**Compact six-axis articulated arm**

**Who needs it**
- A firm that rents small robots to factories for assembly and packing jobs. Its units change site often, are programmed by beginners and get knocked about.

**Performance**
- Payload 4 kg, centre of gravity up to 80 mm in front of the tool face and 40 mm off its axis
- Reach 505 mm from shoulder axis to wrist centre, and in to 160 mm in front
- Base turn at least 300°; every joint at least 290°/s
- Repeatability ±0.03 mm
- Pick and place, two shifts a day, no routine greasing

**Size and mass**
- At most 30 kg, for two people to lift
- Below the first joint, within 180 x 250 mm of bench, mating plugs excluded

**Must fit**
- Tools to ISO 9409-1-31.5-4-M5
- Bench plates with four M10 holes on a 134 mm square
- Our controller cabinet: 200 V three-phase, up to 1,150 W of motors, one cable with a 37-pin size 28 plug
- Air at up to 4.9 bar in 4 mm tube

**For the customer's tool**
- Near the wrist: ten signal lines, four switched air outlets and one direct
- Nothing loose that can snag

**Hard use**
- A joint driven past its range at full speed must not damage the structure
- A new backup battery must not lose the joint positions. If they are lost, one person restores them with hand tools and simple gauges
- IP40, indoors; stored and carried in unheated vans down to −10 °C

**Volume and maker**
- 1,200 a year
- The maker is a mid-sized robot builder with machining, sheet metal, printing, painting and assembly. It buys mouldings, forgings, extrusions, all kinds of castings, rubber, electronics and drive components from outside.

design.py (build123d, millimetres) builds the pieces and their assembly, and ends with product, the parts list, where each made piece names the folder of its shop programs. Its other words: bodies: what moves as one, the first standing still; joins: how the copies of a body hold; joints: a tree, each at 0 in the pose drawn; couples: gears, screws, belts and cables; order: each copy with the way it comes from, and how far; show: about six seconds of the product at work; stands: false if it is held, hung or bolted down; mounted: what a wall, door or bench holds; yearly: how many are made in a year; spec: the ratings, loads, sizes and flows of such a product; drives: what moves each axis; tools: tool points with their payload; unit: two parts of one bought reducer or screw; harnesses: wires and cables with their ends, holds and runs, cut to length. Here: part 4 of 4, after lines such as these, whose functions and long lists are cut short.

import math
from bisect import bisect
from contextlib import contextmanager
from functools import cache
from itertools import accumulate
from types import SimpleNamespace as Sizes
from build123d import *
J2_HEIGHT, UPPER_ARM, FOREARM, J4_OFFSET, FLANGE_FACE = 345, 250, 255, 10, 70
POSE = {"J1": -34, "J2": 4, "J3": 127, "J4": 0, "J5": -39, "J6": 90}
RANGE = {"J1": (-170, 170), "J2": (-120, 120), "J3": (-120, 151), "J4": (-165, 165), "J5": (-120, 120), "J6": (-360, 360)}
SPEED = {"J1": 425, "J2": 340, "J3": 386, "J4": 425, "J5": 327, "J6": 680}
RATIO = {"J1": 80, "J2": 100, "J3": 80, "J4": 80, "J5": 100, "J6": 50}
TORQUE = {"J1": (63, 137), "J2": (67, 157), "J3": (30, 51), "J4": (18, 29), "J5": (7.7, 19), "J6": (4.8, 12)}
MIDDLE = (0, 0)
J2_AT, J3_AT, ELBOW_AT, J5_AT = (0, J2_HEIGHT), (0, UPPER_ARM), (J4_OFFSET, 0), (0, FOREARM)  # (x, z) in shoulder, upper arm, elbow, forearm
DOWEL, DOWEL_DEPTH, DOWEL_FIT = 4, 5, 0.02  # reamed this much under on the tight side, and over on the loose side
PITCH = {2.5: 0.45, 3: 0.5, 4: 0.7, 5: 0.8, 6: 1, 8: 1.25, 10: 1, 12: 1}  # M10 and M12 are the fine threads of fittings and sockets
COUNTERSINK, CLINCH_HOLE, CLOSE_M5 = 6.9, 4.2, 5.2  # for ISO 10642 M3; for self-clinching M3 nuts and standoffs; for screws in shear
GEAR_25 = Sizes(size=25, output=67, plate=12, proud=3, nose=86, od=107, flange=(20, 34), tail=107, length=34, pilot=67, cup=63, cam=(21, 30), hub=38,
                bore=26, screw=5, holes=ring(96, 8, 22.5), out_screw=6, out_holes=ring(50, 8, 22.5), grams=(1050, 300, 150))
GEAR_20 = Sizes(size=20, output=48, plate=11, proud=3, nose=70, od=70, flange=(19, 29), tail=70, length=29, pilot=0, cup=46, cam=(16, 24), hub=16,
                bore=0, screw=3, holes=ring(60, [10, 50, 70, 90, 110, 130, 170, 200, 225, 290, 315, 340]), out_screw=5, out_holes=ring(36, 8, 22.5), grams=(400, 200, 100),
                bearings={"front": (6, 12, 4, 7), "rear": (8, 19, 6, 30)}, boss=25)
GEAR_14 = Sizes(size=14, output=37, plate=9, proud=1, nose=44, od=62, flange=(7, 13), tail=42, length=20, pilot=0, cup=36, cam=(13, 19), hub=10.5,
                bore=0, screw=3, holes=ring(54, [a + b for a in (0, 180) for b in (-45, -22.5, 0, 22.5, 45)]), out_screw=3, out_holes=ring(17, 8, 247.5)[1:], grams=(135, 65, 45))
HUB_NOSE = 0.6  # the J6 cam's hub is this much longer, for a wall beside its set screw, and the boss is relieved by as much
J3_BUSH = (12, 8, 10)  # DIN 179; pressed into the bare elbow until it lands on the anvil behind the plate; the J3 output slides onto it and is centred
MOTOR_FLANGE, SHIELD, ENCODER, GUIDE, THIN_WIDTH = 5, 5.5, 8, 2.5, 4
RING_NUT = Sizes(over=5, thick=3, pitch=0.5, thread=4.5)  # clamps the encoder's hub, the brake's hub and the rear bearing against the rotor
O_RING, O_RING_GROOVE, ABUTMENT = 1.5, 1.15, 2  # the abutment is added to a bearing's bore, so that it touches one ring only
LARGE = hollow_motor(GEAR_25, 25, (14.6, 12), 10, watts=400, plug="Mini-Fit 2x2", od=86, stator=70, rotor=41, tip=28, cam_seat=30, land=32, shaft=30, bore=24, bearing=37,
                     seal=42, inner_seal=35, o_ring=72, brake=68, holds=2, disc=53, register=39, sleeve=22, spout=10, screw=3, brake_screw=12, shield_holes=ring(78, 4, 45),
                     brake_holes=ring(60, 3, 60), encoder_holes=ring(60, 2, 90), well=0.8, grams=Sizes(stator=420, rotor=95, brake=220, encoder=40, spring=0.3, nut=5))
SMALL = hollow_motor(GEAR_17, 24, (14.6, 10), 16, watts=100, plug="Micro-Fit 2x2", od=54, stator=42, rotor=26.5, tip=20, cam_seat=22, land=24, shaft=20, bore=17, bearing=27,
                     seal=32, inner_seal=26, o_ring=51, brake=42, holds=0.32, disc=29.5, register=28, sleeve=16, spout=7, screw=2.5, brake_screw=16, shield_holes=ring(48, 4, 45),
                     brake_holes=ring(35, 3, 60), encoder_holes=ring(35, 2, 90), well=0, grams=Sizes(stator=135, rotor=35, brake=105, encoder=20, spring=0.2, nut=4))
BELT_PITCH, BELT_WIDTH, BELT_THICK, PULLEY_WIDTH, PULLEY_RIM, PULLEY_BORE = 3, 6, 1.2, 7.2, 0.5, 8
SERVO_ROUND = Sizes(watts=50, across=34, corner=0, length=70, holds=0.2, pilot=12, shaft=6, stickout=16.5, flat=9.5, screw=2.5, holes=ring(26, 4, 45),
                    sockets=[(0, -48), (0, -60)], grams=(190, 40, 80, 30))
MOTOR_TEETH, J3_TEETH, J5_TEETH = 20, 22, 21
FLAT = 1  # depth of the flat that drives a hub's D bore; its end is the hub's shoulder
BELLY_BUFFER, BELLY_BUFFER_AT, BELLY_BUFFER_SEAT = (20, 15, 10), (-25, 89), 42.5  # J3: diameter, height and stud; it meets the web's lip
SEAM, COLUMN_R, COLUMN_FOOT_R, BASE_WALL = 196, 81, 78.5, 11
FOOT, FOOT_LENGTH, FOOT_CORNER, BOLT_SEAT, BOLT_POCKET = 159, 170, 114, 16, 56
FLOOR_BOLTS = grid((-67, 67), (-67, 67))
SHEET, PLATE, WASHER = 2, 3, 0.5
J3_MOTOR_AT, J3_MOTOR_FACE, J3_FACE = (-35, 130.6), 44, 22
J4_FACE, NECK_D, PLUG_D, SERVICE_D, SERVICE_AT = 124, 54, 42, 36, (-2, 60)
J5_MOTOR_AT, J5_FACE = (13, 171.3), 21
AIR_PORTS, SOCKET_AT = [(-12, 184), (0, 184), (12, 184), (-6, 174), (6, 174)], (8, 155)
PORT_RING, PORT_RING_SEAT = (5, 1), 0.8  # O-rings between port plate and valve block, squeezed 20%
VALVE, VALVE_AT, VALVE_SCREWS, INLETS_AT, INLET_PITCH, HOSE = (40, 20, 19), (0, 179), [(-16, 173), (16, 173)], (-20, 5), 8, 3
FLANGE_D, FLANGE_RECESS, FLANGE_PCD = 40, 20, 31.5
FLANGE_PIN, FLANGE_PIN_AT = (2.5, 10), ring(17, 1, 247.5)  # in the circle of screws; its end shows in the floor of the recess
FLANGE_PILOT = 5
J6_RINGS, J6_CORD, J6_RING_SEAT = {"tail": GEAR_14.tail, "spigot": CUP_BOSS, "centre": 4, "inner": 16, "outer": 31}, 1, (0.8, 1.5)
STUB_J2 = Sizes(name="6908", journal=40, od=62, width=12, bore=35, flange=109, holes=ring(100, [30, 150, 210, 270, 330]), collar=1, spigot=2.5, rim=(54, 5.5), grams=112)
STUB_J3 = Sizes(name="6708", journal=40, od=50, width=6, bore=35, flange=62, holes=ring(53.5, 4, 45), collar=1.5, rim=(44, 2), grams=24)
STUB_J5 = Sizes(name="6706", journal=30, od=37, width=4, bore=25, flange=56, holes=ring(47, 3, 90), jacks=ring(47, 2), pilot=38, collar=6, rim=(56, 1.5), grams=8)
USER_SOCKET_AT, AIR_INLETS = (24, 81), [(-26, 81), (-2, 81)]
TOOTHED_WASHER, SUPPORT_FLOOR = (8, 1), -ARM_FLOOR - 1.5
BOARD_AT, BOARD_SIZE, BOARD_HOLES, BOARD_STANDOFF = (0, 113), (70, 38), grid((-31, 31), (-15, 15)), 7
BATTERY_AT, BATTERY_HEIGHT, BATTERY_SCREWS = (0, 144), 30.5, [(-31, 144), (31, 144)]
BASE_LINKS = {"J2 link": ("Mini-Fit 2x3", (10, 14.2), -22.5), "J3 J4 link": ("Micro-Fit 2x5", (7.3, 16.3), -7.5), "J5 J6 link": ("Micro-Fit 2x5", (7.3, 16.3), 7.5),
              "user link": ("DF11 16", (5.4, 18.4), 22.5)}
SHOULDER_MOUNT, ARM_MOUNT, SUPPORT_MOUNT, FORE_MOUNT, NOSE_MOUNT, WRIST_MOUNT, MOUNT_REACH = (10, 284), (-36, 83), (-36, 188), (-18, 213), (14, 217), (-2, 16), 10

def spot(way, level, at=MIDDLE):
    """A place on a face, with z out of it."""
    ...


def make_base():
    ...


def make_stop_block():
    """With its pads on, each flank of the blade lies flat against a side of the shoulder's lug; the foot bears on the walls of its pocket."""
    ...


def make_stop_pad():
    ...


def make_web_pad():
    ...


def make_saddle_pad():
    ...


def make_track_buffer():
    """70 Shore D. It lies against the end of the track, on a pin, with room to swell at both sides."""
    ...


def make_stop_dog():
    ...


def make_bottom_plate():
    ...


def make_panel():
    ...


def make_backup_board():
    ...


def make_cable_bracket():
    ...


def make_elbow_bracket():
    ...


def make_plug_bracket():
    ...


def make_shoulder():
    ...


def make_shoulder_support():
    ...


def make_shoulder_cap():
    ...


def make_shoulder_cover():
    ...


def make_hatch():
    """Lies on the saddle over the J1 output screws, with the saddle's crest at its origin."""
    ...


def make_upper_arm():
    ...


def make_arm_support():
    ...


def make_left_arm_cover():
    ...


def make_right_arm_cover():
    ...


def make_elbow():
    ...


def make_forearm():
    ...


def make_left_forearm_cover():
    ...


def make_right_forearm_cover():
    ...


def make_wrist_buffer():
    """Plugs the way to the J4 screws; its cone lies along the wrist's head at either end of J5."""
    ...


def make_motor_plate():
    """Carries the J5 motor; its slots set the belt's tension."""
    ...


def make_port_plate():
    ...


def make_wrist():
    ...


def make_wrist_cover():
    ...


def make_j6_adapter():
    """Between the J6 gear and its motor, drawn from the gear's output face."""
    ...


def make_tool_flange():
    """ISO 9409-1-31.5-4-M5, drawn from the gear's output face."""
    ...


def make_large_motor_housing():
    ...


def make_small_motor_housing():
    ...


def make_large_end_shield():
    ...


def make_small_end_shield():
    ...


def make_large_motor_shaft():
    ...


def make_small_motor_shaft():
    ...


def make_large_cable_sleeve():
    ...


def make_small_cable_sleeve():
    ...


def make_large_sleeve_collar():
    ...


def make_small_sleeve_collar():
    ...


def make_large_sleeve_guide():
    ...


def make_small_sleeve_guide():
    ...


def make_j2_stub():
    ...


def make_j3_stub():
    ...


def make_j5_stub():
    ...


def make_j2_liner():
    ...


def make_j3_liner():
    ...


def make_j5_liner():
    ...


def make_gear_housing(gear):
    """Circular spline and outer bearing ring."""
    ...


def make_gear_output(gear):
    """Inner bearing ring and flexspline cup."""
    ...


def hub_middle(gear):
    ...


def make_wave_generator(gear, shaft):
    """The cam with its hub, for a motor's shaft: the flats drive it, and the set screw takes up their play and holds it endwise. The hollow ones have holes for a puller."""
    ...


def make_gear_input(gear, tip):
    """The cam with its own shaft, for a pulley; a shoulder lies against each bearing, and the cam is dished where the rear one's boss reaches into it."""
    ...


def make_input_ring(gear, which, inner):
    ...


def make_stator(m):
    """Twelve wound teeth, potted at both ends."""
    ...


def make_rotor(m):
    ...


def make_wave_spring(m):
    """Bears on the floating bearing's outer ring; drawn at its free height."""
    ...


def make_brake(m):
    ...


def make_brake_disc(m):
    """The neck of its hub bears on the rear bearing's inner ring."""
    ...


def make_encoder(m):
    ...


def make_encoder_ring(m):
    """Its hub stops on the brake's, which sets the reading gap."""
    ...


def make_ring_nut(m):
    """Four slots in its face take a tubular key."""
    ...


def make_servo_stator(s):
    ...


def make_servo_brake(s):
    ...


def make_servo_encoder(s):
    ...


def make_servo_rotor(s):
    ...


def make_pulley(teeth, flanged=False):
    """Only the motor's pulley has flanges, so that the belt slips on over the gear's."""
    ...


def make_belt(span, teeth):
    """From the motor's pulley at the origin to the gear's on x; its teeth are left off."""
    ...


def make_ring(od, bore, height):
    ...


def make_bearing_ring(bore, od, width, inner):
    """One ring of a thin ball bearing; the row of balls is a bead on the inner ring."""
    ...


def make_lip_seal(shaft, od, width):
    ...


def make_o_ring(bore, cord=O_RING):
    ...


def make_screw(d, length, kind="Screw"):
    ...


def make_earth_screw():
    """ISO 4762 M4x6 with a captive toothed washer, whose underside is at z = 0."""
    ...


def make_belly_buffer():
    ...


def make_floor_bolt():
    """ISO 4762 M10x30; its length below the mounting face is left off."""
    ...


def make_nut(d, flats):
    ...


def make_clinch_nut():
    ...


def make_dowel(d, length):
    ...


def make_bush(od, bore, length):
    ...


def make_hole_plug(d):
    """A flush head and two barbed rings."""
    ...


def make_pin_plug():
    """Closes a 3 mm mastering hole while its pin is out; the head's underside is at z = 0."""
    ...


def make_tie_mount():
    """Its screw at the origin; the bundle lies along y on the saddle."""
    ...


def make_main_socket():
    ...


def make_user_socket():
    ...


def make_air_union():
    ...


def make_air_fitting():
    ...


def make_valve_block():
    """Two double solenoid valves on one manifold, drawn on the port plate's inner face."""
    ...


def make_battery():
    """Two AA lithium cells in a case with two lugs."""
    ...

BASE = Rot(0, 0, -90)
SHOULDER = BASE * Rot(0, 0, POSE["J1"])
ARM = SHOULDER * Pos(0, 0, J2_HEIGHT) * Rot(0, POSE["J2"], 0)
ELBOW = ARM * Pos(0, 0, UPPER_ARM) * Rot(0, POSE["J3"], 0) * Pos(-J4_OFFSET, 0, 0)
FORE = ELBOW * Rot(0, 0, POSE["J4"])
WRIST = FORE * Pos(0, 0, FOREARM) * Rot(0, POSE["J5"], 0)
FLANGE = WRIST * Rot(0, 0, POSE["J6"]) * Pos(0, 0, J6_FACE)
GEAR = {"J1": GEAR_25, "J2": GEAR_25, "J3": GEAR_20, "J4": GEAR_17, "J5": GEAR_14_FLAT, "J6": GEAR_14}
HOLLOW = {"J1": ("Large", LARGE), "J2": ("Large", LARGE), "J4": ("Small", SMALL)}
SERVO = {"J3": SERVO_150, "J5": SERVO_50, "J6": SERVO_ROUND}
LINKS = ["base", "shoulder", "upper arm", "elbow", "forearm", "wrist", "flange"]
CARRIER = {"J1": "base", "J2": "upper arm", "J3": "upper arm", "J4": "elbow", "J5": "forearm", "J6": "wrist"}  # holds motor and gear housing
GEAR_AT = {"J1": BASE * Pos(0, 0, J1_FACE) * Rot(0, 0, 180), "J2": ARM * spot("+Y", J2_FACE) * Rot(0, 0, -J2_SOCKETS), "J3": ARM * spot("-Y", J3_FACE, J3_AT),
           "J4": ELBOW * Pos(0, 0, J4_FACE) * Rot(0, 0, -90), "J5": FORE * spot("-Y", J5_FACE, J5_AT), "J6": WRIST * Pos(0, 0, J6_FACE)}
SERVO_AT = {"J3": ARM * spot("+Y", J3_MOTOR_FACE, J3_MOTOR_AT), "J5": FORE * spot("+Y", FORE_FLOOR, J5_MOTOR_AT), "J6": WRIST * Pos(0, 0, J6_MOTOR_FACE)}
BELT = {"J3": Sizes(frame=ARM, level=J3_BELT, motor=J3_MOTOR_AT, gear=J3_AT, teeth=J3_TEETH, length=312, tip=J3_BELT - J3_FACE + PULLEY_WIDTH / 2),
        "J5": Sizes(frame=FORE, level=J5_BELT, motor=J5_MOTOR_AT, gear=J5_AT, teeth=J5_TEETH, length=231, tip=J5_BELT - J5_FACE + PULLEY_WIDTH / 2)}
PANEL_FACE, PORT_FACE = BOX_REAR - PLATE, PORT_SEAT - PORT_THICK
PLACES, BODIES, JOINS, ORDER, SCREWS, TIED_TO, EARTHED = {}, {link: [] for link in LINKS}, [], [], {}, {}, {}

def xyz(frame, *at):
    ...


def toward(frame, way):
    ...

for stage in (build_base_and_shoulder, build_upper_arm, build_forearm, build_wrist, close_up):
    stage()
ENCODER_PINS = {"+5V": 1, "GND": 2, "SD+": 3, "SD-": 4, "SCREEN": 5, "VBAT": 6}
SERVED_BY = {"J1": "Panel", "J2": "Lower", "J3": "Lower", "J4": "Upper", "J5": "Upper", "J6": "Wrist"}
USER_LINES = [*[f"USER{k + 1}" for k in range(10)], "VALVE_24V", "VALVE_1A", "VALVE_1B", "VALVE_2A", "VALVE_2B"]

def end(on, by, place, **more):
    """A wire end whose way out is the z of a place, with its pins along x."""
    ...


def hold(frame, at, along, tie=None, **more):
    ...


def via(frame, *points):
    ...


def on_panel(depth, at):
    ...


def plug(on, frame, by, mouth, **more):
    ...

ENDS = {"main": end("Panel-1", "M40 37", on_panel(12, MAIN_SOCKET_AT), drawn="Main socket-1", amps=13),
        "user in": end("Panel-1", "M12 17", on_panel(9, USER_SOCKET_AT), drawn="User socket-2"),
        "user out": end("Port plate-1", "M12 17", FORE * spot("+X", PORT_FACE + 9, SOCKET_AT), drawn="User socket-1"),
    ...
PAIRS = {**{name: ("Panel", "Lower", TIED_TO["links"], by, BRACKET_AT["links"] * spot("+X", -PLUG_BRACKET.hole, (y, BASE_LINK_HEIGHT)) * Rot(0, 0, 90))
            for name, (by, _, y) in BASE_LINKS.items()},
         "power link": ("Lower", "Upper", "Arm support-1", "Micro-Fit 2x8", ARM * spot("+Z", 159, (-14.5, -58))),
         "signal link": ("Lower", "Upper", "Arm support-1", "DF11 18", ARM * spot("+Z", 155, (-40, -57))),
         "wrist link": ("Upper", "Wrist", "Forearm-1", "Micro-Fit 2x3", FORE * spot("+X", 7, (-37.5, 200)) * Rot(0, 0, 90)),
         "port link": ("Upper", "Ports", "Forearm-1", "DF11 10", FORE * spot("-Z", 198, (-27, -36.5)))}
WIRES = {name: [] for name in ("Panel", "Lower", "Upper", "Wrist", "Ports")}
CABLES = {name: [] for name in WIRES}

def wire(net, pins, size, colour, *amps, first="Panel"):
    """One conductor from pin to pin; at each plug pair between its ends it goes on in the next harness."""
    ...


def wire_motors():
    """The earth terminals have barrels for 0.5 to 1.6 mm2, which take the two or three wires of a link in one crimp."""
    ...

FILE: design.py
def wire_bus(name, start, pins, finish):
    for line, colour in (("SD+", "violet"), ("SD-", "white")):
        cores = [[net, str(pins[net]), str(ENCODER_PINS[net]), colour, 0.03] for net in (line, "SCREEN")]
        CABLES[name].append({"kind": "1x0.05 PTFE screened robot cable with drain wire", "d": 1.1, "from": start, "to": finish, "cores": cores})


def wire_encoders():
    wire("+24V_IN", ["main.34", "bus.1"], "AWG26", "red", 0.15)
    wire("GND", ["main.35", "bus.2"], "AWG26", "black", 0.15)
    wire_bus("Panel", "main", {"SCREEN": 33, "SD+": 36, "SD-": 37}, "bus")
    source = "encoders"
    for k, (joint, name) in enumerate(SERVED_BY.items()):
        amps = round(0.08 * (3 - k % 3), 2)
        for pin, (net, colour) in enumerate((("+5V", "red"), ("GND", "black")), 1):
            start = f"{source}.{pin}"
            if joint == "J4":
                wire(net, [f"feed.{pin}", start := f"signal link.{len(USER_LINES) + pin}"], "AWG24", colour, amps, first="Lower")
            wire(net, [start, f"{joint} in.{pin}"], "AWG26", colour, amps, first=name)
        wire("VBAT", [f"{key}.{ENCODER_PINS['VBAT']}" for key in (source, f"{joint} in")], "AWG28", "orange", 0.001, first=name)
        wire_bus(name, source, ENCODER_PINS, f"{joint} in")
        source = f"{joint} out"


def wire_user_lines():
    for pin, net in enumerate(USER_LINES, 1):
        last = [f"port link.{pin}", f"user out.{pin}"] if pin <= 10 else [f"valves.{pin - 10}"]
        wire(net, [*[f"{name}.{pin}" for name in ("user in", "user link", "signal link")], *last], "AWG28", "grey", 0.3)


for stage in (wire_motors, wire_encoders, wire_user_lines):
    stage()


def braided(*run):
    """A span that a joint moves, in a loose PET braid against chafing."""
    return {"via": list(run), "cover": "braid"}


def closed(places, later):
    """later: the steps at which some of the plugs and ties are closed."""
    return {key: place | ({"after": later[key]} if key in later else {}) for key, place in places.items()}


def harness(name, after, runs, later=(), bare=()):
    """Takes the ends and holds that its runs name. bare: ends whose crimped contacts are threaded first, and then pushed into their housing."""
    named = [stop for run in runs for stop in (run["via"] if isinstance(run, dict) else run) if isinstance(stop, str)]
    ends = {key: place for key, place in ENDS.items() if key in named}
    for key, (near, far, on, by, place) in PAIRS.items():
        if name == near:
            ends[key] = plug(on, place, by, Rot(180, 0, 0))
        elif name == far:
            ends[key] = plug(on, place, by, Pos(), mates=f"{near}.{key}")
    ends |= {key: ends[key] | {"fitted_in_place": True} for key in bare}
    holds = {key: place for key, place in HOLDS.items() if key in named}
    return {"name": name, "after": after, "ends": closed(ends, later), "holds": closed(holds, later), "runs": runs, "wires": WIRES[name], "cables": CABLES[name]}


HOLDS = {"plugs": hold(BASE, (-44.3, -22, 58), "-Y", "links"), "base": hold(BASE, (28, 2, 36), "-X", "base"), "shoulder": hold(SHOULDER, (20, -73.5, 284), "+Z", "shoulder"),
         "waist": hold(ARM, (-24, -29.5, ARM_MOUNT[1]), "+Z", "waist"), "fork": hold(ARM, (-26, -60.7, SUPPORT_MOUNT[1]), "+Z", "fork"),
         "elbow": hold(ELBOW, (1.5, -26.5, 0), "+Y", "elbow"), "axis": hold(ELBOW, (1.8, -3, -14), "+Z", "elbow"),
         "forearm": hold(FORE, (-0.8, -3.5, 139), "+Z", "forearm"), "cheek": hold(FORE, (-8, -39, 213), "+Z", "cheek"),
         "nose": hold(FORE, (24, -39.3, 217), "+Z", "nose"), "wrist": hold(WRIST, (32.2, -2, 6), "+Y", "wrist"),
         "links": hold(BASE, (8, -30, 36), (1, -0.4, 0)), "J1": hold(BASE, (-66, 8, 88), "+Z"),
         "J2": hold(ARM, (-18.5, -35, 70), (0, 0.7, -1)), "J3": hold(ARM, (-27, -43, 112), (0, -0.5, 1)), "J4": hold(ELBOW, (-20, -36, 36), (1, -0.2, 0.7))}
AIR_HOLDS = {"plugs": hold(BASE, (-44.3, 22, 59.5), "+Y", "links"), "base": hold(BASE, (28, 10.5, 36), "-X", "base"), "shoulder": hold(SHOULDER, (27.5, -72, 284), "+Z", "shoulder"),
             "waist": hold(ARM, (-31, -27.5, ARM_MOUNT[1]), "+Z", "waist"), "elbow": hold(ELBOW, (J4_OFFSET, -26.5, 0), "+Y", "elbow"),
             "forearm": hold(FORE, (-0.9, 3.5, 139), "+Z", "forearm")}
# The panel's runs are long enough to plug in with the panel a hand's breadth off.
PANEL_RUNS = [
    *[["main", 125, *via(BASE, (-88, y, 70), (-70, 1.2 * y, 78)), name] for name, (_, _, y) in list(BASE_LINKS.items())[:3]],
    ["user in", 135, *via(BASE, (-82, 30, 104), (-58, 36, 85)), "user link"], ["main", 100, *via(BASE, (-80, -20, 64), (-80, -30, 95)), "bus"],
    ["main", 120, *via(BASE, (-80, 24, 32), (-56, 12, 62)), "J1"], ["J1", 110, *via(BASE, (-68, 24, 52), (-96, 32, 72)), "base earth"],
    ["J1", 65, "J1 power"], ["J1", 50, "J1 brake"], ["encoders", 135, *via(BASE, (-76, -26, 116), (-48, -42, 128)), "J1 in"],
]
LOWER_RUNS = [
    *[[name, length, "links"] for name, length in zip(BASE_LINKS, (45, 55, 65, 80))],
    ["J1 out", 90, *via(BASE, (-52, 14, 95), (-47, 0, 68)), "plugs"], ["feed", 150, *via(BASE, (-62, 30, 125), (-50, 20, 85), (-47, -5, 66)), "plugs"], ["plugs", 78, "links"],
    ["links", 95, *via(BASE, (35, -35, 36), (52, -17, 36)), "base"],
    braided("base", 339, *via(BASE, (3, -1, 65), (1, -3, 112), (1, -3, 208)), *via(SHOULDER, (1, -12, 234), (4, -40, 241), (6, -64, 252)), "shoulder"),
    braided("shoulder", 246, *via(SHOULDER, (24, -73, 320), (22, -73, 350), (8, -72, 362), (-2, -66, 352), (2, -54, 340)), *via(ARM, (-9, -38.5, 16), (-20, -32, 48)), "waist"),
    ["waist", 35, "J3"], ["shoulder", 46, *via(SHOULDER, (10, -70, 296)), "shoulder earth"], ["J3", 36, "upper arm earth"],
    ["waist", 60, *via(ARM, (-22, -30, 98), (-19, -42, 96), (-18.5, -41, 82)), "J2"], ["J2", 50, "J2 power"], ["J2", 42, "J2 brake"], ["J2", 50, *via(ARM, (-24, -21, 48)), "J2 in"],
    ["J2 out", 60, "waist"], ["J3", 38, "J3 power"], ["J3", 37, "J3 in"], ["J3", 50, "power link"], ["J3", 50, "signal link"],
]
UPPER_RUNS = [
    ["power link", 27, "fork"], ["signal link", 36, "fork"], ["J3 out", 72, *via(ARM, (-27, -58, 146), (-30, -64, 162)), "fork"],
    braided("fork", 108, *via(ARM, (-22, -64, 220), (-12, -60, 246), (-2, -44, 257)), "elbow"),
    ["elbow", 88, *via(ELBOW, (4, -13, 0), (16, -6, -3), (23, 0, -16), (13, 0, -28)), "axis"], ["axis", 40, *via(ELBOW, (-5, 7, 4)), "elbow earth"],
    ["elbow", 60, *via(ELBOW, (-5, -20, 2), (-14, -27, 12), (-23, -33, 28)), "J4"],
    ["J4", 50, *via(ELBOW, (-6, -39, 56)), "J4 power"], ["J4", 33, "J4 brake"], ["J4", 36, "J4 in"], ["J4", 20, "J4 out"],
    braided("axis", 154, *via(ELBOW, (1.5, -3.4, 35), (1, -3.7, 80), (0, -3.6, 122)), "forearm"),
    ["forearm", 76, *via(FORE, (-14, -20, 160), (-20, -34, 166)), "valves"], ["forearm", 75, *via(FORE, (-12, -22, 160), (-8, -41, 170)), "J5 power"],
    ["forearm", 95, *via(FORE, (-12, -22, 160), (-2, -42, 160)), "J5 in"], ["forearm", 100, *via(FORE, (-12, -22, 160), (-12, -37, 185)), "cheek"],
    ["forearm", 85, *via(FORE, (-12, -22, 160), (-11, -37, 188)), "wrist link"], ["forearm earth", 55, *via(FORE, (8, -42, 190)), "cheek"],
    ["cheek", 50, *via(FORE, (-18, -41, 226)), "port link"],
]
WRIST_RUNS = [
    ["wrist link", 22, "nose"], ["J5 out", 50, "nose"],
    braided("nose", 175, *via(FORE, (22, -42, 255), (8, -42, 274), (-12, -42, 270), (-12, -40, 256), (-3, -30, 251)), *via(WRIST, (10, -20, 0), (27, -15, 4)), "wrist"),
    ["wrist", 24, "wrist earth"], ["wrist", 35, *via(WRIST, (34, 9, -3)), "J6 power"], ["wrist", 55, *via(WRIST, (35, 11, -4), (31, 3, -18)), "J6 in"],
]
# The hoses bear less twist than the wires, 670 degrees a metre, so their ties stand further apart, and they make a wide loop before J4.
AIR_RUNS = [
    ["in 1", 125, *via(BASE, (-72, -32, 84), (-42, -30, 76), (-42, -4, 66)), "plugs"], ["in 2", 125, *via(BASE, (-76, -10, 90), (-46, -22, 90), (-40, -4, 68)), "plugs"],
    ["plugs", 149, *via(BASE, (-30, 48, 54), (10, 56, 44), (38, 46, 36), (50, 27, 36)), "base"],
    braided("base", 342, *via(BASE, (2, 9, 65), (-1, 5, 112), (-1, 5, 208)), *via(SHOULDER, (6, -8, 236), (12, -40, 241), (14, -64, 250)), "shoulder"),
    braided("shoulder", 257, *via(SHOULDER, (33, -71, 320), (30, -71, 355), (8, -71, 371), (-11, -66, 354), (-9, -52, 340)), *via(ARM, (-20, -39, 14), (-31, -30, 48)), "waist"),
    braided("waist", 208, *via(ARM, (-36, -44, 110), (-30, -63, 135), (-20, -65.5, 160), (-11, -65.5, 190), (-4, -65, 218), (0, -56, 241), (0, -40, 249)), "elbow"),
    braided("elbow", 402, *via(ELBOW, (11, -8, 3), (20, 7, 22), (34, -10, 56), (41, -30, 20), (32, -33, -20), (10, -27, -31), (-8, -12, -16), (-2, 3, 35), (0, 3.3, 124)), "forearm"),
    ["forearm", 39, "out"],
]
AIR_ENDS = {**{f"in {k}": end(f"Air union-{k}", "fitting", on_panel(14, at)) for k, at in enumerate(AIR_INLETS, 1)},
            "out": end("Valve block-1", "fitting", FORE * spot("-Z", VALVE_AT[1] - VALVE[1] / 2, INLETS_AT) * Rot(0, 0, 90), pitch=INLET_PITCH)}
# Each harness is finished and tested on the bench, the panel's in its panel. The lower one and the hoses go in with the upper arm, while its drum is open;
# stub, bearing and cheek slip over their tails, which then go down the J1 sleeve, a plug at a time.
DOWN_J1 = dict.fromkeys(("shoulder", "shoulder earth", "base", "plugs", "J1 out", *BASE_LINKS), EARTHED["shoulder"])
HARNESSES = [
    harness("Panel", "Battery-1", PANEL_RUNS),
    harness("Lower", "@upper arm", LOWER_RUNS, DOWN_J1 | dict.fromkeys(("upper arm earth", "power link", "signal link"), EARTHED["upper arm"])),
    harness("Upper", "J5 stator-1", UPPER_RUNS, dict.fromkeys(("valves", "cheek", "forearm earth"), EARTHED["forearm"]), bare=("J5 power", "wrist link", "port link")),
    harness("Wrist", "@J6 drive", WRIST_RUNS),
    harness("Ports", EARTHED["forearm"], [["user out", 85, *via(FORE, (-24, -10, 152), (-26, -36, 165)), "port link"]]),
    {"name": "Air", "after": "@upper arm", "ends": closed(AIR_ENDS, {"out": EARTHED["forearm"]}),
     "holds": closed(AIR_HOLDS, DOWN_J1 | dict.fromkeys(("elbow", "forearm"), "J5 stator-1")),
     "runs": AIR_RUNS, "cables": [{"kind": "PU hose 3x2", "d": HOSE, "from": f"in {k}", "to": "out"} for k in (1, 2)]},
    {"name": "Battery", "after": "Battery-1",
     "ends": {"cells": end("Battery-1", "lead", BASE * spot("-Z", BATTERY_AT[1] - 8, (-86, 20)), pitch=2), "board": {"board": "Backup board-1", "ref": "J2"}},
     "runs": [["cells", 35, "board"]], "wires": [["BAT", "cells.1", "board.1", "AWG26 red", 0.01], ["GND", "cells.2", "board.2", "AWG26 black", 0.01]]},
]

# ================================================================ list of pieces
WHITE, STEEL, DARK_STEEL, BLACK = "#eceef1 paint", "steel", "blackened steel", "black plastic"

# The castings are solution treated and aged to T6 before machining, so that the seats of the gear screws keep their preload.
MADE = {
    ("aluminium A356", WHITE): ["Base", "Shoulder", "Shoulder support", "Upper arm", "Arm support", "Elbow", "Forearm"],
    ("PC-ABS", WHITE): ["Shoulder cap", "Shoulder cover", "Left arm cover", "Right arm cover", "Left forearm cover", "Right forearm cover"],
    ("PC-ABS", "#2b2a2c plastic"): ["Wrist cover"],
    ("aluminium 6061-T6", "#2b2a2c anodised"): ["Wrist", "J6 adapter", "Large sleeve guide", "Small sleeve guide"],
    ("aluminium 6061-T6", WHITE): ["Port plate"],
    ("acetal (POM)", "white plastic"): ["Large cable sleeve", "Small cable sleeve", "Large sleeve collar", "Small sleeve collar", "J2 liner", "J3 liner", "J5 liner"],
    ("steel C45", DARK_STEEL): ["Large motor housing", "Small motor housing", "Large end shield", "Small end shield", "J2 stub", "J3 stub", "J5 stub", "Tool flange", "Stop dog"],
    ("structural steel S355", DARK_STEEL): ["Stop block"],
    ("steel C45", STEEL): ["Large motor shaft", "Small motor shaft"],
    ("rubber NBR", "black rubber"): ["Stop pad", "Web pad", "Saddle pad", "Wrist buffer"],
    ("TPU", BLACK): ["Track buffer"],
    ("steel DC01", "zinc steel"): ["Bottom plate", "Panel", "Motor plate"],
    ("steel DC01", "black powder"): ["Cable bracket", "Elbow bracket", "Plug bracket"],
    ("steel DC01", WHITE): ["Hatch"],
    ("FR4", "green plastic"): ["Backup board"],
}
STANDARD = {"Screw": "ISO4762", "Button screw": "ISO7380", "Countersunk screw": "ISO10642", "Set screw": "ISO4026"}
PIECES = {name: {"folder": name.lower().replace(" ", "_"), "material": material, "finish": finish} for (material, finish), names in MADE.items() for name in names}
PIECES |= {name: {"bought": f"{STANDARD[kind]} M{d:g}x{length}", "finish": "zinc steel"} for name, (d, length, kind) in SCREWS.items()}
PIECES |= {name: {"bought": standard} for name, standard in (
    ("Washer", "ISO7089 M3"), ("Dowel", "ISO2338 4x10"), ("Flange pin", "ISO2338 2.5x10"),
    ("Standoff", "STANDOFF M3x10"), ("Clinch nut", "CLINCH M3"), ("Earth nut", "ISO4035 M4"), ("Socket nut", "ISO4035 M12x1"), ("Union nut", "ISO4035 M10x1"))}


def buy(name, what, finish, material, grams, threads=()):
    PIECES[name] = {"bought": what, "finish": finish, "material": material, "grams": grams, **({"threads": threads} if threads else {})}


def threads(points, d, top, bottom, male=False, pitch=None):
    return [{"male": male, "d": d, "pitch": pitch or PITCH[d], "from": [x, y, top], "to": [x, y, bottom]} for x, y in points]


def list_bought_units():
    for joint, g in GEAR.items():
        kind = "hollow " * bool(g.bore) + ("hat" if g is GEAR_25 else "flat")
        what = f"{kind} type strain wave reducer with {'input shaft and ' * (joint in BELT)}crossed roller bearing, size {g.size}, {RATIO[joint]}:1"
        for which, grams in (("front", 1), ("rear", 3)) * (joint in BELT):
            for part in ("outer", "inner"):
                buy(f"{joint} {which} input bearing {part} ring", what, STEEL, STEEL, grams)
        buy(f"{joint} gear housing", what, DARK_STEEL, STEEL, g.grams[0], threads(g.holes, g.screw, -g.flange[1], -g.flange[0]) * (g is GEAR_20))
        buy(f"{joint} gear output", what, DARK_STEEL if g is GEAR_14 else STEEL, STEEL, g.grams[1],
            threads(g.out_holes, g.out_screw, 0, -g.plate) if g is not GEAR_14 else threads([MIDDLE], 4, -FLANGE_PILOT, HUB_NOSE - g.plate))
        buy(f"{joint} wave generator", what, STEEL, STEEL, g.grams[2], [] if joint in BELT else [radial_thread(g.hub / 2, 4.8 if g.bore else 3.2, hub_middle(g))])
    for size, m in (("Large", LARGE), ("Small", SMALL)):
        for fixed, moving, what, finish, grams in (
                ("stator", "rotor", f"frameless AC servo motor {m.stator} x {m.stack}, 200 V {m.watts} W", "copper", (m.grams.stator, m.grams.rotor)),
                ("brake", "brake disc", f"spring-applied brake {m.brake} x {m.brake_length}, {m.holds} N m, 24 V 7 W", DARK_STEEL, (0.85 * m.grams.brake, 0.15 * m.grams.brake)),
                ("encoder", "encoder ring", f"hollow multi-turn absolute encoder, {m.shaft} bore, 23 bit, 5 V", BLACK, (0.75 * m.grams.encoder, 0.25 * m.grams.encoder)),
                ("bearing outer ring", "bearing inner ring", f"thin ball bearing {m.shaft} x {m.bearing} x {THIN_WIDTH}, clearance C4", STEEL, (4, 3))):
            buy(f"{size} {fixed}", what, finish, STEEL, grams[0], threads(m.encoder_holes, m.screw, m.encoder_top, m.brake_top) * (fixed == "brake"))
            buy(f"{size} {moving}", what, STEEL, STEEL, grams[1])
        buy(f"{size} ring nut", f"slotted ring nut, thread {m.shaft} x {RING_NUT.pitch}", DARK_STEEL, STEEL, m.grams.nut,
            threads([MIDDLE], m.shaft, 0, RING_NUT.thick, pitch=RING_NUT.pitch))
        buy(f"{size} lip seal", f"rotary shaft seal {m.land} x {m.seal} x {THIN_WIDTH}", "black rubber", "rubber FKM", 3)
        buy(f"{size} inner seal", f"rotary shaft seal {m.tip} x {m.inner_seal} x {THIN_WIDTH}", "black rubber", "rubber FKM", 2)
        buy(f"{size} wave spring", f"bearing preload wave washer for a {m.bearing} seat, 15 N", STEEL, "spring steel", m.grams.spring)
        PIECES[f"{size} wave spring"]["flexible"] = True
        PIECES[f"{size} O-ring"] = {"bought": f"ORING {m.o_ring}x{O_RING}", "material": "rubber NBR"}
    for joint, s in SERVO.items():
        what = f"AC servo motor {s.across} x {s.length}, 200 V {s.watts} W, with 24 V {s.holds} N m brake and absolute encoder"
        for part, finish, grams in zip(("stator", "rotor", "brake", "encoder"), ("black paint", STEEL, DARK_STEEL, "#8c1f1f plastic"), s.grams):
            buy(f"{joint} {part}", what, finish, STEEL, grams, threads(s.holes, s.screw, 0, -7) * (part == "stator"))
    for joint, s in (("J2", STUB_J2), ("J3", STUB_J3), ("J5", STUB_J5)):
        for part in ("outer", "inner"):
            buy(f"{joint} support bearing {part} ring", f"sealed ball bearing {s.name}, {s.journal} x {s.od} x {s.width}, clearance C4", STEEL, STEEL, s.grams / 2)
    for name, teeth in (("Motor pulley", MOTOR_TEETH), ("J3 gear pulley", J3_TEETH), ("J5 gear pulley", J5_TEETH)):
        buy(name, f"timing pulley 3GT, {teeth} teeth, 8 D bore", STEEL, STEEL, 12, [radial_thread(PULLEY_BORE / 2 + 4, 4 + FLAT, 0)])
    for joint, b in BELT.items():
        buy(f"{joint} belt", f"timing belt {b.length}-3GT-{BELT_WIDTH}", "black rubber", "rubber", 4)
    buy("Floor bolt", "socket cap screw M10 that goes into the bench", "zinc steel", STEEL, 23, threads([MIDDLE], 10, 0, -BOLT_SEAT, male=True, pitch=1.5))
    buy("J3 bush", "hardened and ground bush DIN 179, {1} x {0} x {2}".format(*J3_BUSH), STEEL, STEEL, 5)
    buy("J6 lip seal", "rotary shaft seal 6 x 12 x 2", "black rubber", "rubber NBR", 1)
    for which, bore in J6_RINGS.items():
        PIECES[f"J6 {which} O-ring"] = {"bought": f"ORING {bore}x{J6_CORD}", "material": "rubber NBR"}
    PIECES["Port O-ring"] = {"bought": f"ORING {PORT_RING[0]}x{PORT_RING[1]}", "material": "rubber NBR"}
    buy("Belly buffer", "rubber buffer {} x {} with stud M6 x {}".format(*BELLY_BUFFER), "black rubber", "rubber NR", 12, threads([MIDDLE], 6, 0, -BELLY_BUFFER[2], male=True))
    buy("Earth screw", "socket cap screw M4 x 6 with captive toothed washer", "zinc steel", STEEL, 1.8, threads([MIDDLE], 4, 0, TOOTHED_WASHER[1] - 6, male=True))
    buy("Service plug", f"ribbed hole plug {SERVICE_D}", "#eceef1 plastic", "LDPE", 2.5)
    buy("Pin plug", "rubber plug for a 3 mm hole", "black rubber", "rubber NBR", 0.1)
    buy("Tie mount", "screw-on cable tie mount M3", "white plastic", "PA6", 0.3)
    buy("Main socket", "37-pin circular box mount connector MS3102 28-21, 500 V 13 A", "#4d5140 paint", "aluminium", 110)
    buy("User socket", "17-pin M12 panel connector, 30 V 1.5 A", DARK_STEEL, "brass", 14, threads([MIDDLE], 12, 0, -9, male=True))
    buy("Air union", "push-in bulkhead union, 4 mm to 3 mm tube, 10 bar", "nickel", "brass", 14, threads([MIDDLE], 10, 0, -14, male=True))
    buy("Air fitting", "push-in fitting M5 for 4 mm tube, 10 bar", "#45484e plastic", "brass", 3, threads([MIDDLE], 5, 0, -3.2, male=True))
    buy("Valve block", "manifold with two 5/2 double solenoid valves and a through port, 24 V 0.5 W, 7 bar", "grey plastic", "aluminium", 60, threads(VALVE_SCREWS, 3, 0, 6))
    buy("Battery", "primary lithium battery pack 3.6 V, two ER14505 with protection diodes and lead", "blue plastic", "ABS", 70)


def radial_thread(radius, depth, z):
    return {"male": False, "d": 3, "pitch": PITCH[3], "from": [radius, 0, z], "to": [radius - depth, 0, z]}


list_bought_units()


def copies(name, piece):
    return [place * piece for place in PLACES[name]]


def screws(name):
    return copies(name, make_screw(*SCREWS[name]))


if __name__ == "__main__":
    assembly = Compound(children=[
        *copies("Base", make_base()),  # Base
        *copies("Bottom plate", make_bottom_plate()),  # Bottom plate
        *copies("Cable bracket", make_cable_bracket()),  # Cable bracket
        *copies("Plug bracket", make_plug_bracket()),  # Plug bracket
        *copies("Washer", make_ring(7, 3.2, WASHER)),  # Washer
        *copies("Floor bolt", make_floor_bolt()),  # Floor bolt
        *copies("Stop block", make_stop_block()),  # Stop block
        *copies("Stop pad", make_stop_pad()),  # Stop pad
        *copies("Large motor housing", make_large_motor_housing()),  # Large motor housing
        *copies("Large bearing outer ring", make_bearing_ring(LARGE.shaft, LARGE.bearing, THIN_WIDTH, inner=False)),  # Large bearing outer ring
        *copies("Large bearing inner ring", make_bearing_ring(LARGE.shaft, LARGE.bearing, THIN_WIDTH, inner=True)),  # Large bearing inner ring
        *copies("Large stator", make_stator(LARGE)),  # Large stator
        *copies("Large lip seal", make_lip_seal(LARGE.land, LARGE.seal, THIN_WIDTH)),  # Large lip seal
        *copies("Large motor shaft", make_large_motor_shaft()),  # Large motor shaft
        *copies("Large rotor", make_rotor(LARGE)),  # Large rotor
        *copies("Large end shield", make_large_end_shield()),  # Large end shield
        *copies("Large brake", make_brake(LARGE)),  # Large brake
        *copies("Large brake disc", make_brake_disc(LARGE)),  # Large brake disc
        *copies("Large encoder", make_encoder(LARGE)),  # Large encoder
        *copies("Large encoder ring", make_encoder_ring(LARGE)),  # Large encoder ring
        *copies("Large ring nut", make_ring_nut(LARGE)),  # Large ring nut
        *copies("Large wave spring", make_wave_spring(LARGE)),  # Large wave spring
        *copies("Large sleeve guide", make_large_sleeve_guide()),  # Large sleeve guide
        *copies("Large inner seal", make_lip_seal(LARGE.tip, LARGE.inner_seal, THIN_WIDTH)),  # Large inner seal
        *copies("J1 wave generator", make_wave_generator(GEAR["J1"], LARGE.cam_seat)),  # J1 wave generator
        *copies("Large O-ring", make_o_ring(LARGE.o_ring)),  # Large O-ring
        *copies("J1 gear housing", make_gear_housing(GEAR["J1"])),  # J1 gear housing
        *copies("J1 gear output", make_gear_output(GEAR["J1"])),  # J1 gear output
        *copies("Large cable sleeve", make_large_cable_sleeve()),  # Large cable sleeve
        *copies("Large sleeve collar", make_large_sleeve_collar()),  # Large sleeve collar
        *copies("Shoulder", make_shoulder()),  # Shoulder
        *copies("Hatch", make_hatch()),  # Hatch
        *copies("Saddle pad", make_saddle_pad()),  # Saddle pad
        *copies("Upper arm", make_upper_arm()),  # Upper arm
        *copies("Web pad", make_web_pad()),  # Web pad
        *copies("J2 wave generator", make_wave_generator(GEAR["J2"], LARGE.cam_seat)),  # J2 wave generator
        *copies("J2 gear housing", make_gear_housing(GEAR["J2"])),  # J2 gear housing
        *copies("J2 gear output", make_gear_output(GEAR["J2"])),  # J2 gear output
        *copies("Tie mount", make_tie_mount()),  # Tie mount
        *copies("J3 stator", make_servo_stator(SERVO["J3"])),  # J3 stator
        *copies("J3 brake", make_servo_brake(SERVO["J3"])),  # J3 brake
        *copies("J3 encoder", make_servo_encoder(SERVO["J3"])),  # J3 encoder
        *copies("J3 rotor", make_servo_rotor(SERVO["J3"])),  # J3 rotor
        *copies("Elbow", make_elbow()),  # Elbow
        *copies("Elbow bracket", make_elbow_bracket()),  # Elbow bracket
        *copies("Belly buffer", make_belly_buffer()),  # Belly buffer
        *copies("J3 gear housing", make_gear_housing(GEAR["J3"])),  # J3 gear housing
        *copies("J3 gear output", make_gear_output(GEAR["J3"])),  # J3 gear output
        *copies("J3 bush", make_bush(*J3_BUSH)),  # J3 bush
        *copies("J3 wave generator", make_gear_input(GEAR["J3"], BELT["J3"].tip)),  # J3 wave generator
        *copies("J3 front input bearing outer ring", make_input_ring(GEAR["J3"], "front", inner=False)),  # J3 front input bearing outer ring
        *copies("J3 front input bearing inner ring", make_input_ring(GEAR["J3"], "front", inner=True)),  # J3 front input bearing inner ring
        *copies("J3 rear input bearing outer ring", make_input_ring(GEAR["J3"], "rear", inner=False)),  # J3 rear input bearing outer ring
        *copies("J3 rear input bearing inner ring", make_input_ring(GEAR["J3"], "rear", inner=True)),  # J3 rear input bearing inner ring
        *copies("Small motor housing", make_small_motor_housing()),  # Small motor housing
        *copies("Small bearing outer ring", make_bearing_ring(SMALL.shaft, SMALL.bearing, THIN_WIDTH, inner=False)),  # Small bearing outer ring
        *copies("Small bearing inner ring", make_bearing_ring(SMALL.shaft, SMALL.bearing, THIN_WIDTH, inner=True)),  # Small bearing inner ring
        *copies("Small stator", make_stator(SMALL)),  # Small stator
        *copies("Small lip seal", make_lip_seal(SMALL.land, SMALL.seal, THIN_WIDTH)),  # Small lip seal
        *copies("Small motor shaft", make_small_motor_shaft()),  # Small motor shaft
        *copies("Small rotor", make_rotor(SMALL)),  # Small rotor
        *copies("Small end shield", make_small_end_shield()),  # Small end shield
        *copies("Small brake", make_brake(SMALL)),  # Small brake
        *copies("Small brake disc", make_brake_disc(SMALL)),  # Small brake disc
        *copies("Small encoder", make_encoder(SMALL)),  # Small encoder
        *copies("Small encoder ring", make_encoder_ring(SMALL)),  # Small encoder ring
        *copies("Small ring nut", make_ring_nut(SMALL)),  # Small ring nut
        *copies("Small wave spring", make_wave_spring(SMALL)),  # Small wave spring
        *copies("Small sleeve guide", make_small_sleeve_guide()),  # Small sleeve guide
        *copies("Small inner seal", make_lip_seal(SMALL.tip, SMALL.inner_seal, THIN_WIDTH)),  # Small inner seal
        *copies("J4 wave generator", make_wave_generator(GEAR["J4"], SMALL.cam_seat)),  # J4 wave generator
        *copies("Small O-ring", make_o_ring(SMALL.o_ring)),  # Small O-ring
        *copies("J4 gear housing", make_gear_housing(GEAR["J4"])),  # J4 gear housing
        *copies("J4 gear output", make_gear_output(GEAR["J4"])),  # J4 gear output
        *copies("Small cable sleeve", make_small_cable_sleeve()),  # Small cable sleeve
        *copies("Small sleeve collar", make_small_sleeve_collar()),  # Small sleeve collar
        *copies("Motor pulley", make_pulley(MOTOR_TEETH, flanged=True)),  # Motor pulley
        *copies("J3 gear pulley", make_pulley(J3_TEETH)),  # J3 gear pulley
        *copies("J3 belt", make_belt(math.dist(J3_MOTOR_AT, J3_AT), J3_TEETH)),  # J3 belt
        *copies("J3 stub", make_j3_stub()),  # J3 stub
        *copies("J3 liner", make_j3_liner()),  # J3 liner
        *copies("J3 support bearing outer ring", make_bearing_ring(STUB_J3.journal, STUB_J3.od, STUB_J3.width, inner=False)),  # J3 support bearing outer ring
        *copies("J3 support bearing inner ring", make_bearing_ring(STUB_J3.journal, STUB_J3.od, STUB_J3.width, inner=True)),  # J3 support bearing inner ring
        *copies("Dowel", make_dowel(DOWEL, 2 * DOWEL_DEPTH)),  # Dowel
        *copies("Arm support", make_arm_support()),  # Arm support
        *copies("J2 stub", make_j2_stub()),  # J2 stub
        *copies("J2 liner", make_j2_liner()),  # J2 liner
        *copies("J2 support bearing outer ring", make_bearing_ring(STUB_J2.journal, STUB_J2.od, STUB_J2.width, inner=False)),  # J2 support bearing outer ring
        *copies("J2 support bearing inner ring", make_bearing_ring(STUB_J2.journal, STUB_J2.od, STUB_J2.width, inner=True)),  # J2 support bearing inner ring
        *copies("Shoulder support", make_shoulder_support()),  # Shoulder support
        *copies("Track buffer", make_track_buffer()),  # Track buffer
        *copies("Stop dog", make_stop_dog()),  # Stop dog
        *copies("Earth screw", make_earth_screw()),  # Earth screw
        *copies("Forearm", make_forearm()),  # Forearm
        *copies("Wrist buffer", make_wrist_buffer()),  # Wrist buffer
        *copies("Motor plate", make_motor_plate()),  # Motor plate
        *copies("Clinch nut", make_clinch_nut()),  # Clinch nut
        *copies("J5 stator", make_servo_stator(SERVO["J5"])),  # J5 stator
        *copies("J5 brake", make_servo_brake(SERVO["J5"])),  # J5 brake
        *copies("J5 encoder", make_servo_encoder(SERVO["J5"])),  # J5 encoder
        *copies("J5 rotor", make_servo_rotor(SERVO["J5"])),  # J5 rotor
        *copies("Port plate", make_port_plate()),  # Port plate
        *copies("Port O-ring", make_o_ring(*PORT_RING)),  # Port O-ring
        *copies("Valve block", make_valve_block()),  # Valve block
        *copies("Air fitting", make_air_fitting()),  # Air fitting
        *copies("User socket", make_user_socket()),  # User socket
        *copies("Wrist", make_wrist()),  # Wrist
        *copies("J5 support bearing outer ring", make_bearing_ring(STUB_J5.journal, STUB_J5.od, STUB_J5.width, inner=False)),  # J5 support bearing outer ring
        *copies("J5 support bearing inner ring", make_bearing_ring(STUB_J5.journal, STUB_J5.od, STUB_J5.width, inner=True)),  # J5 support bearing inner ring
        *copies("J5 gear housing", make_gear_housing(GEAR["J5"])),  # J5 gear housing
        *copies("J5 gear output", make_gear_output(GEAR["J5"])),  # J5 gear output
        *copies("J5 wave generator", make_gear_input(GEAR["J5"], BELT["J5"].tip)),  # J5 wave generator
        *copies("J5 front input bearing outer ring", make_input_ring(GEAR["J5"], "front", inner=False)),  # J5 front input bearing outer ring
        *copies("J5 front input bearing inner ring", make_input_ring(GEAR["J5"], "front", inner=True)),  # J5 front input bearing inner ring
        *copies("J5 rear input bearing outer ring", make_input_ring(GEAR["J5"], "rear", inner=False)),  # J5 rear input bearing outer ring
        *copies("J5 rear input bearing inner ring", make_input_ring(GEAR["J5"], "rear", inner=True)),  # J5 rear input bearing inner ring
        *copies("J5 stub", make_j5_stub()),  # J5 stub
        *copies("J5 liner", make_j5_liner()),  # J5 liner
        *copies("J5 gear pulley", make_pulley(J5_TEETH)),  # J5 gear pulley
        *copies("J5 belt", make_belt(math.dist(J5_MOTOR_AT, J5_AT), J5_TEETH)),  # J5 belt
        *copies("J6 adapter", make_j6_adapter()),  # J6 adapter
        *copies("J6 lip seal", make_lip_seal(SERVO_ROUND.shaft, SERVO_ROUND.pilot, 2)),  # J6 lip seal
        *copies("J6 tail O-ring", make_o_ring(J6_RINGS["tail"], J6_CORD)),  # J6 tail O-ring
        *copies("J6 spigot O-ring", make_o_ring(J6_RINGS["spigot"], J6_CORD)),  # J6 spigot O-ring
        *copies("J6 centre O-ring", make_o_ring(J6_RINGS["centre"], J6_CORD)),  # J6 centre O-ring
        *copies("J6 inner O-ring", make_o_ring(J6_RINGS["inner"], J6_CORD)),  # J6 inner O-ring
        *copies("J6 outer O-ring", make_o_ring(J6_RINGS["outer"], J6_CORD)),  # J6 outer O-ring
        *copies("J6 stator", make_servo_stator(SERVO["J6"])),  # J6 stator
        *copies("J6 brake", make_servo_brake(SERVO["J6"])),  # J6 brake
        *copies("J6 encoder", make_servo_encoder(SERVO["J6"])),  # J6 encoder
        *copies("J6 rotor", make_servo_rotor(SERVO["J6"])),  # J6 rotor
        *copies("J6 wave generator", make_wave_generator(GEAR["J6"], SERVO_ROUND.shaft)),  # J6 wave generator
        *copies("J6 gear housing", make_gear_housing(GEAR["J6"])),  # J6 gear housing
        *copies("J6 gear output", make_gear_output(GEAR["J6"])),  # J6 gear output
        *copies("Flange pin", make_dowel(*FLANGE_PIN)),  # Flange pin
        *copies("Tool flange", make_tool_flange()),  # Tool flange
        *copies("Panel", make_panel()),  # Panel
        *copies("Standoff", make_ring(CLINCH_HOLE, 3, BOARD_STANDOFF + PLATE)),  # Standoff
        *copies("Main socket", make_main_socket()),  # Main socket
        *copies("Socket nut", make_nut(12, 18)),  # Socket nut
        *copies("Air union", make_air_union()),  # Air union
        *copies("Union nut", make_nut(10, 16)),  # Union nut
        *copies("Earth nut", make_nut(4, 7)),  # Earth nut
        *copies("Backup board", make_backup_board()),  # Backup board
        *copies("Battery", make_battery()),  # Battery
        *copies("Service plug", make_hole_plug(SERVICE_D)),  # Service plug
        *copies("Pin plug", make_pin_plug()),  # Pin plug
        *copies("Shoulder cap", make_shoulder_cap()),  # Shoulder cap
        *copies("Shoulder cover", make_shoulder_cover()),  # Shoulder cover
        *copies("Left arm cover", make_left_arm_cover()),  # Left arm cover
        *copies("Right arm cover", make_right_arm_cover()),  # Right arm cover
        *copies("Left forearm cover", make_left_forearm_cover()),  # Left forearm cover
        *copies("Right forearm cover", make_right_forearm_cover()),  # Right forearm cover
        *copies("Wrist cover", make_wrist_cover()),  # Wrist cover
        *screws("Button screw M2.5x16"),  # Button screw M2.5x16
        *screws("Button screw M3x6"),  # Button screw M3x6
        *screws("Button screw M3x8"),  # Button screw M3x8
        *screws("Button screw M3x16"),  # Button screw M3x16
        *screws("Button screw M4x8"),  # Button screw M4x8
        *screws("Button screw M4x10"),  # Button screw M4x10
        *screws("Button screw M8x20"),  # Button screw M8x20
        *screws("Countersunk screw M3x8"),  # Countersunk screw M3x8
        *screws("Screw M2.5x8"),  # Screw M2.5x8
        *screws("Screw M2.5x12"),  # Screw M2.5x12
        *screws("Screw M2.5x16"),  # Screw M2.5x16
        *screws("Screw M3x5"),  # Screw M3x5
        *screws("Screw M3x6"),  # Screw M3x6
        *screws("Screw M3x8"),  # Screw M3x8
        *screws("Screw M3x10"),  # Screw M3x10
        *screws("Screw M3x12"),  # Screw M3x12
        *screws("Screw M3x14"),  # Screw M3x14
        *screws("Screw M3x16"),  # Screw M3x16
        *screws("Screw M3x25"),  # Screw M3x25
        *screws("Screw M4x12"),  # Screw M4x12
        *screws("Screw M5x16"),  # Screw M5x16
        *screws("Screw M5x20"),  # Screw M5x20
        *screws("Screw M5x30"),  # Screw M5x30
        *screws("Screw M6x16"),  # Screw M6x16
        *screws("Set screw M3x3"),  # Set screw M3x3
        *screws("Set screw M3x4"),  # Set screw M3x4
    ])

AXIS = {"J1": (BASE * Pos(0, 0, SEAM), "+Z"), "J2": (ARM, "+Y"), "J3": (ARM * Pos(0, 0, UPPER_ARM), "+Y"), "J4": (GEAR_AT["J4"], "+Z"), "J5": (WRIST, "+Y"), "J6": (FLANGE, "+Z")}
MOTOR_PAIR = {"J1": ("Large", 1), "J2": ("Large", 2), "J3": ("J3", 1), "J4": ("Small", 1), "J5": ("J5", 1), "J6": ("J6", 1)}


def shaft_joint(name, joint, frame, z):
    return {"name": name, "type": "hinge", "on": CARRIER[joint], "moves": name, "at": xyz(frame, 0, 0, z), "axis": toward(*AXIS[joint])}


def move_to(seconds, *angles):
    return {"move": {joint: angle - POSE[joint] for joint, angle in zip(POSE, angles)}, "seconds": seconds}


product = {
    "name": "Compact six-axis robot arm, 505 mm reach, 4 kg",
    "yearly": 1200,
    "pieces": PIECES,
    "bodies": BODIES,
    "joins": JOINS,
    "joints": [*[{"name": joint, "type": "hinge", "on": on, "moves": moves, "at": xyz(AXIS[joint][0], 0, 0, 0), "axis": toward(*AXIS[joint]),
                  "range": [end - POSE[joint] for end in RANGE[joint]]} for joint, on, moves in zip(POSE, LINKS, LINKS[1:])],
               *[shaft_joint(f"{joint} rotor", joint, GEAR_AT[joint], m.stator_top) for joint, (_, m) in HOLLOW.items()],
               *[shaft_joint(f"{joint} input", joint, GEAR_AT[joint], -GEAR[joint].length) for joint in BELT],
               *[shaft_joint(f"{joint} rotor", joint, at, 0) for joint, at in SERVO_AT.items()]],
    # The cup turns against the cam; at J2 the cup stands and the housing turns with the arm.
    "couples": [*[{"follows": f"{joint} {'input' if joint in BELT else 'rotor'}", "drive": joint, "ratio": ratio if joint == "J2" else -ratio,
                   "between": [f"{joint} wave generator-1", f"{joint} gear output-1"], "unit": True} for joint, ratio in RATIO.items()],
                *[{"follows": f"{joint} rotor", "drive": f"{joint} input", "between": b.pulleys, "belt": f"{joint} belt-1"} for joint, b in BELT.items()]],
    "drives": [{"joint": joint, "by": [f"{name} stator-{n}", f"{name} rotor-{n}"], "rated": TORQUE[joint][0], "peak": TORQUE[joint][1], "speed": SPEED[joint], "brake": True}
               for joint, (name, n) in MOTOR_PAIR.items()],
    "tools": [{"on": "Tool flange-1", "at": xyz(WRIST, 0, 0, FLANGE_FACE), "payload_kg": 4}],
    "harnesses": HARNESSES,
    "order": ORDER,
    "show": [move_to(1.0, -85, 30, 85, 0, 65, 0), move_to(0.6, -85, 62, 82, 0, 36, 0), move_to(0.6, -85, 30, 85, 0, 65, 0),
             move_to(1.1, 0, -15, 70, 120, 60, 180), move_to(1.1, 90, 35, 70, 0, 75, -90), move_to(0.6, 90, 66, 66, 0, 48, -90),
             move_to(1.3, *POSE.values())],
    "stands": False,
    "mounted": ["Base-1", *[f"Floor bolt-{k + 1}" for k in range(len(FLOOR_BOLTS))]],
    "spec": {"grams": 27000, "volts": 200, "watts": 1150, "ip": 40, "mates": [["Tool flange-1", f"PCD {FLANGE_PCD}"], ["Base-1", "holes 134"]],
             "flows": [{"of": "air", "bar": 4.9, "in": xyz(on_panel(0, AIR_INLETS[0]), 0, 0, -8), "out": xyz(FORE, PORT_FACE - 6, *AIR_PORTS[3]), "bore": 2}]},
}
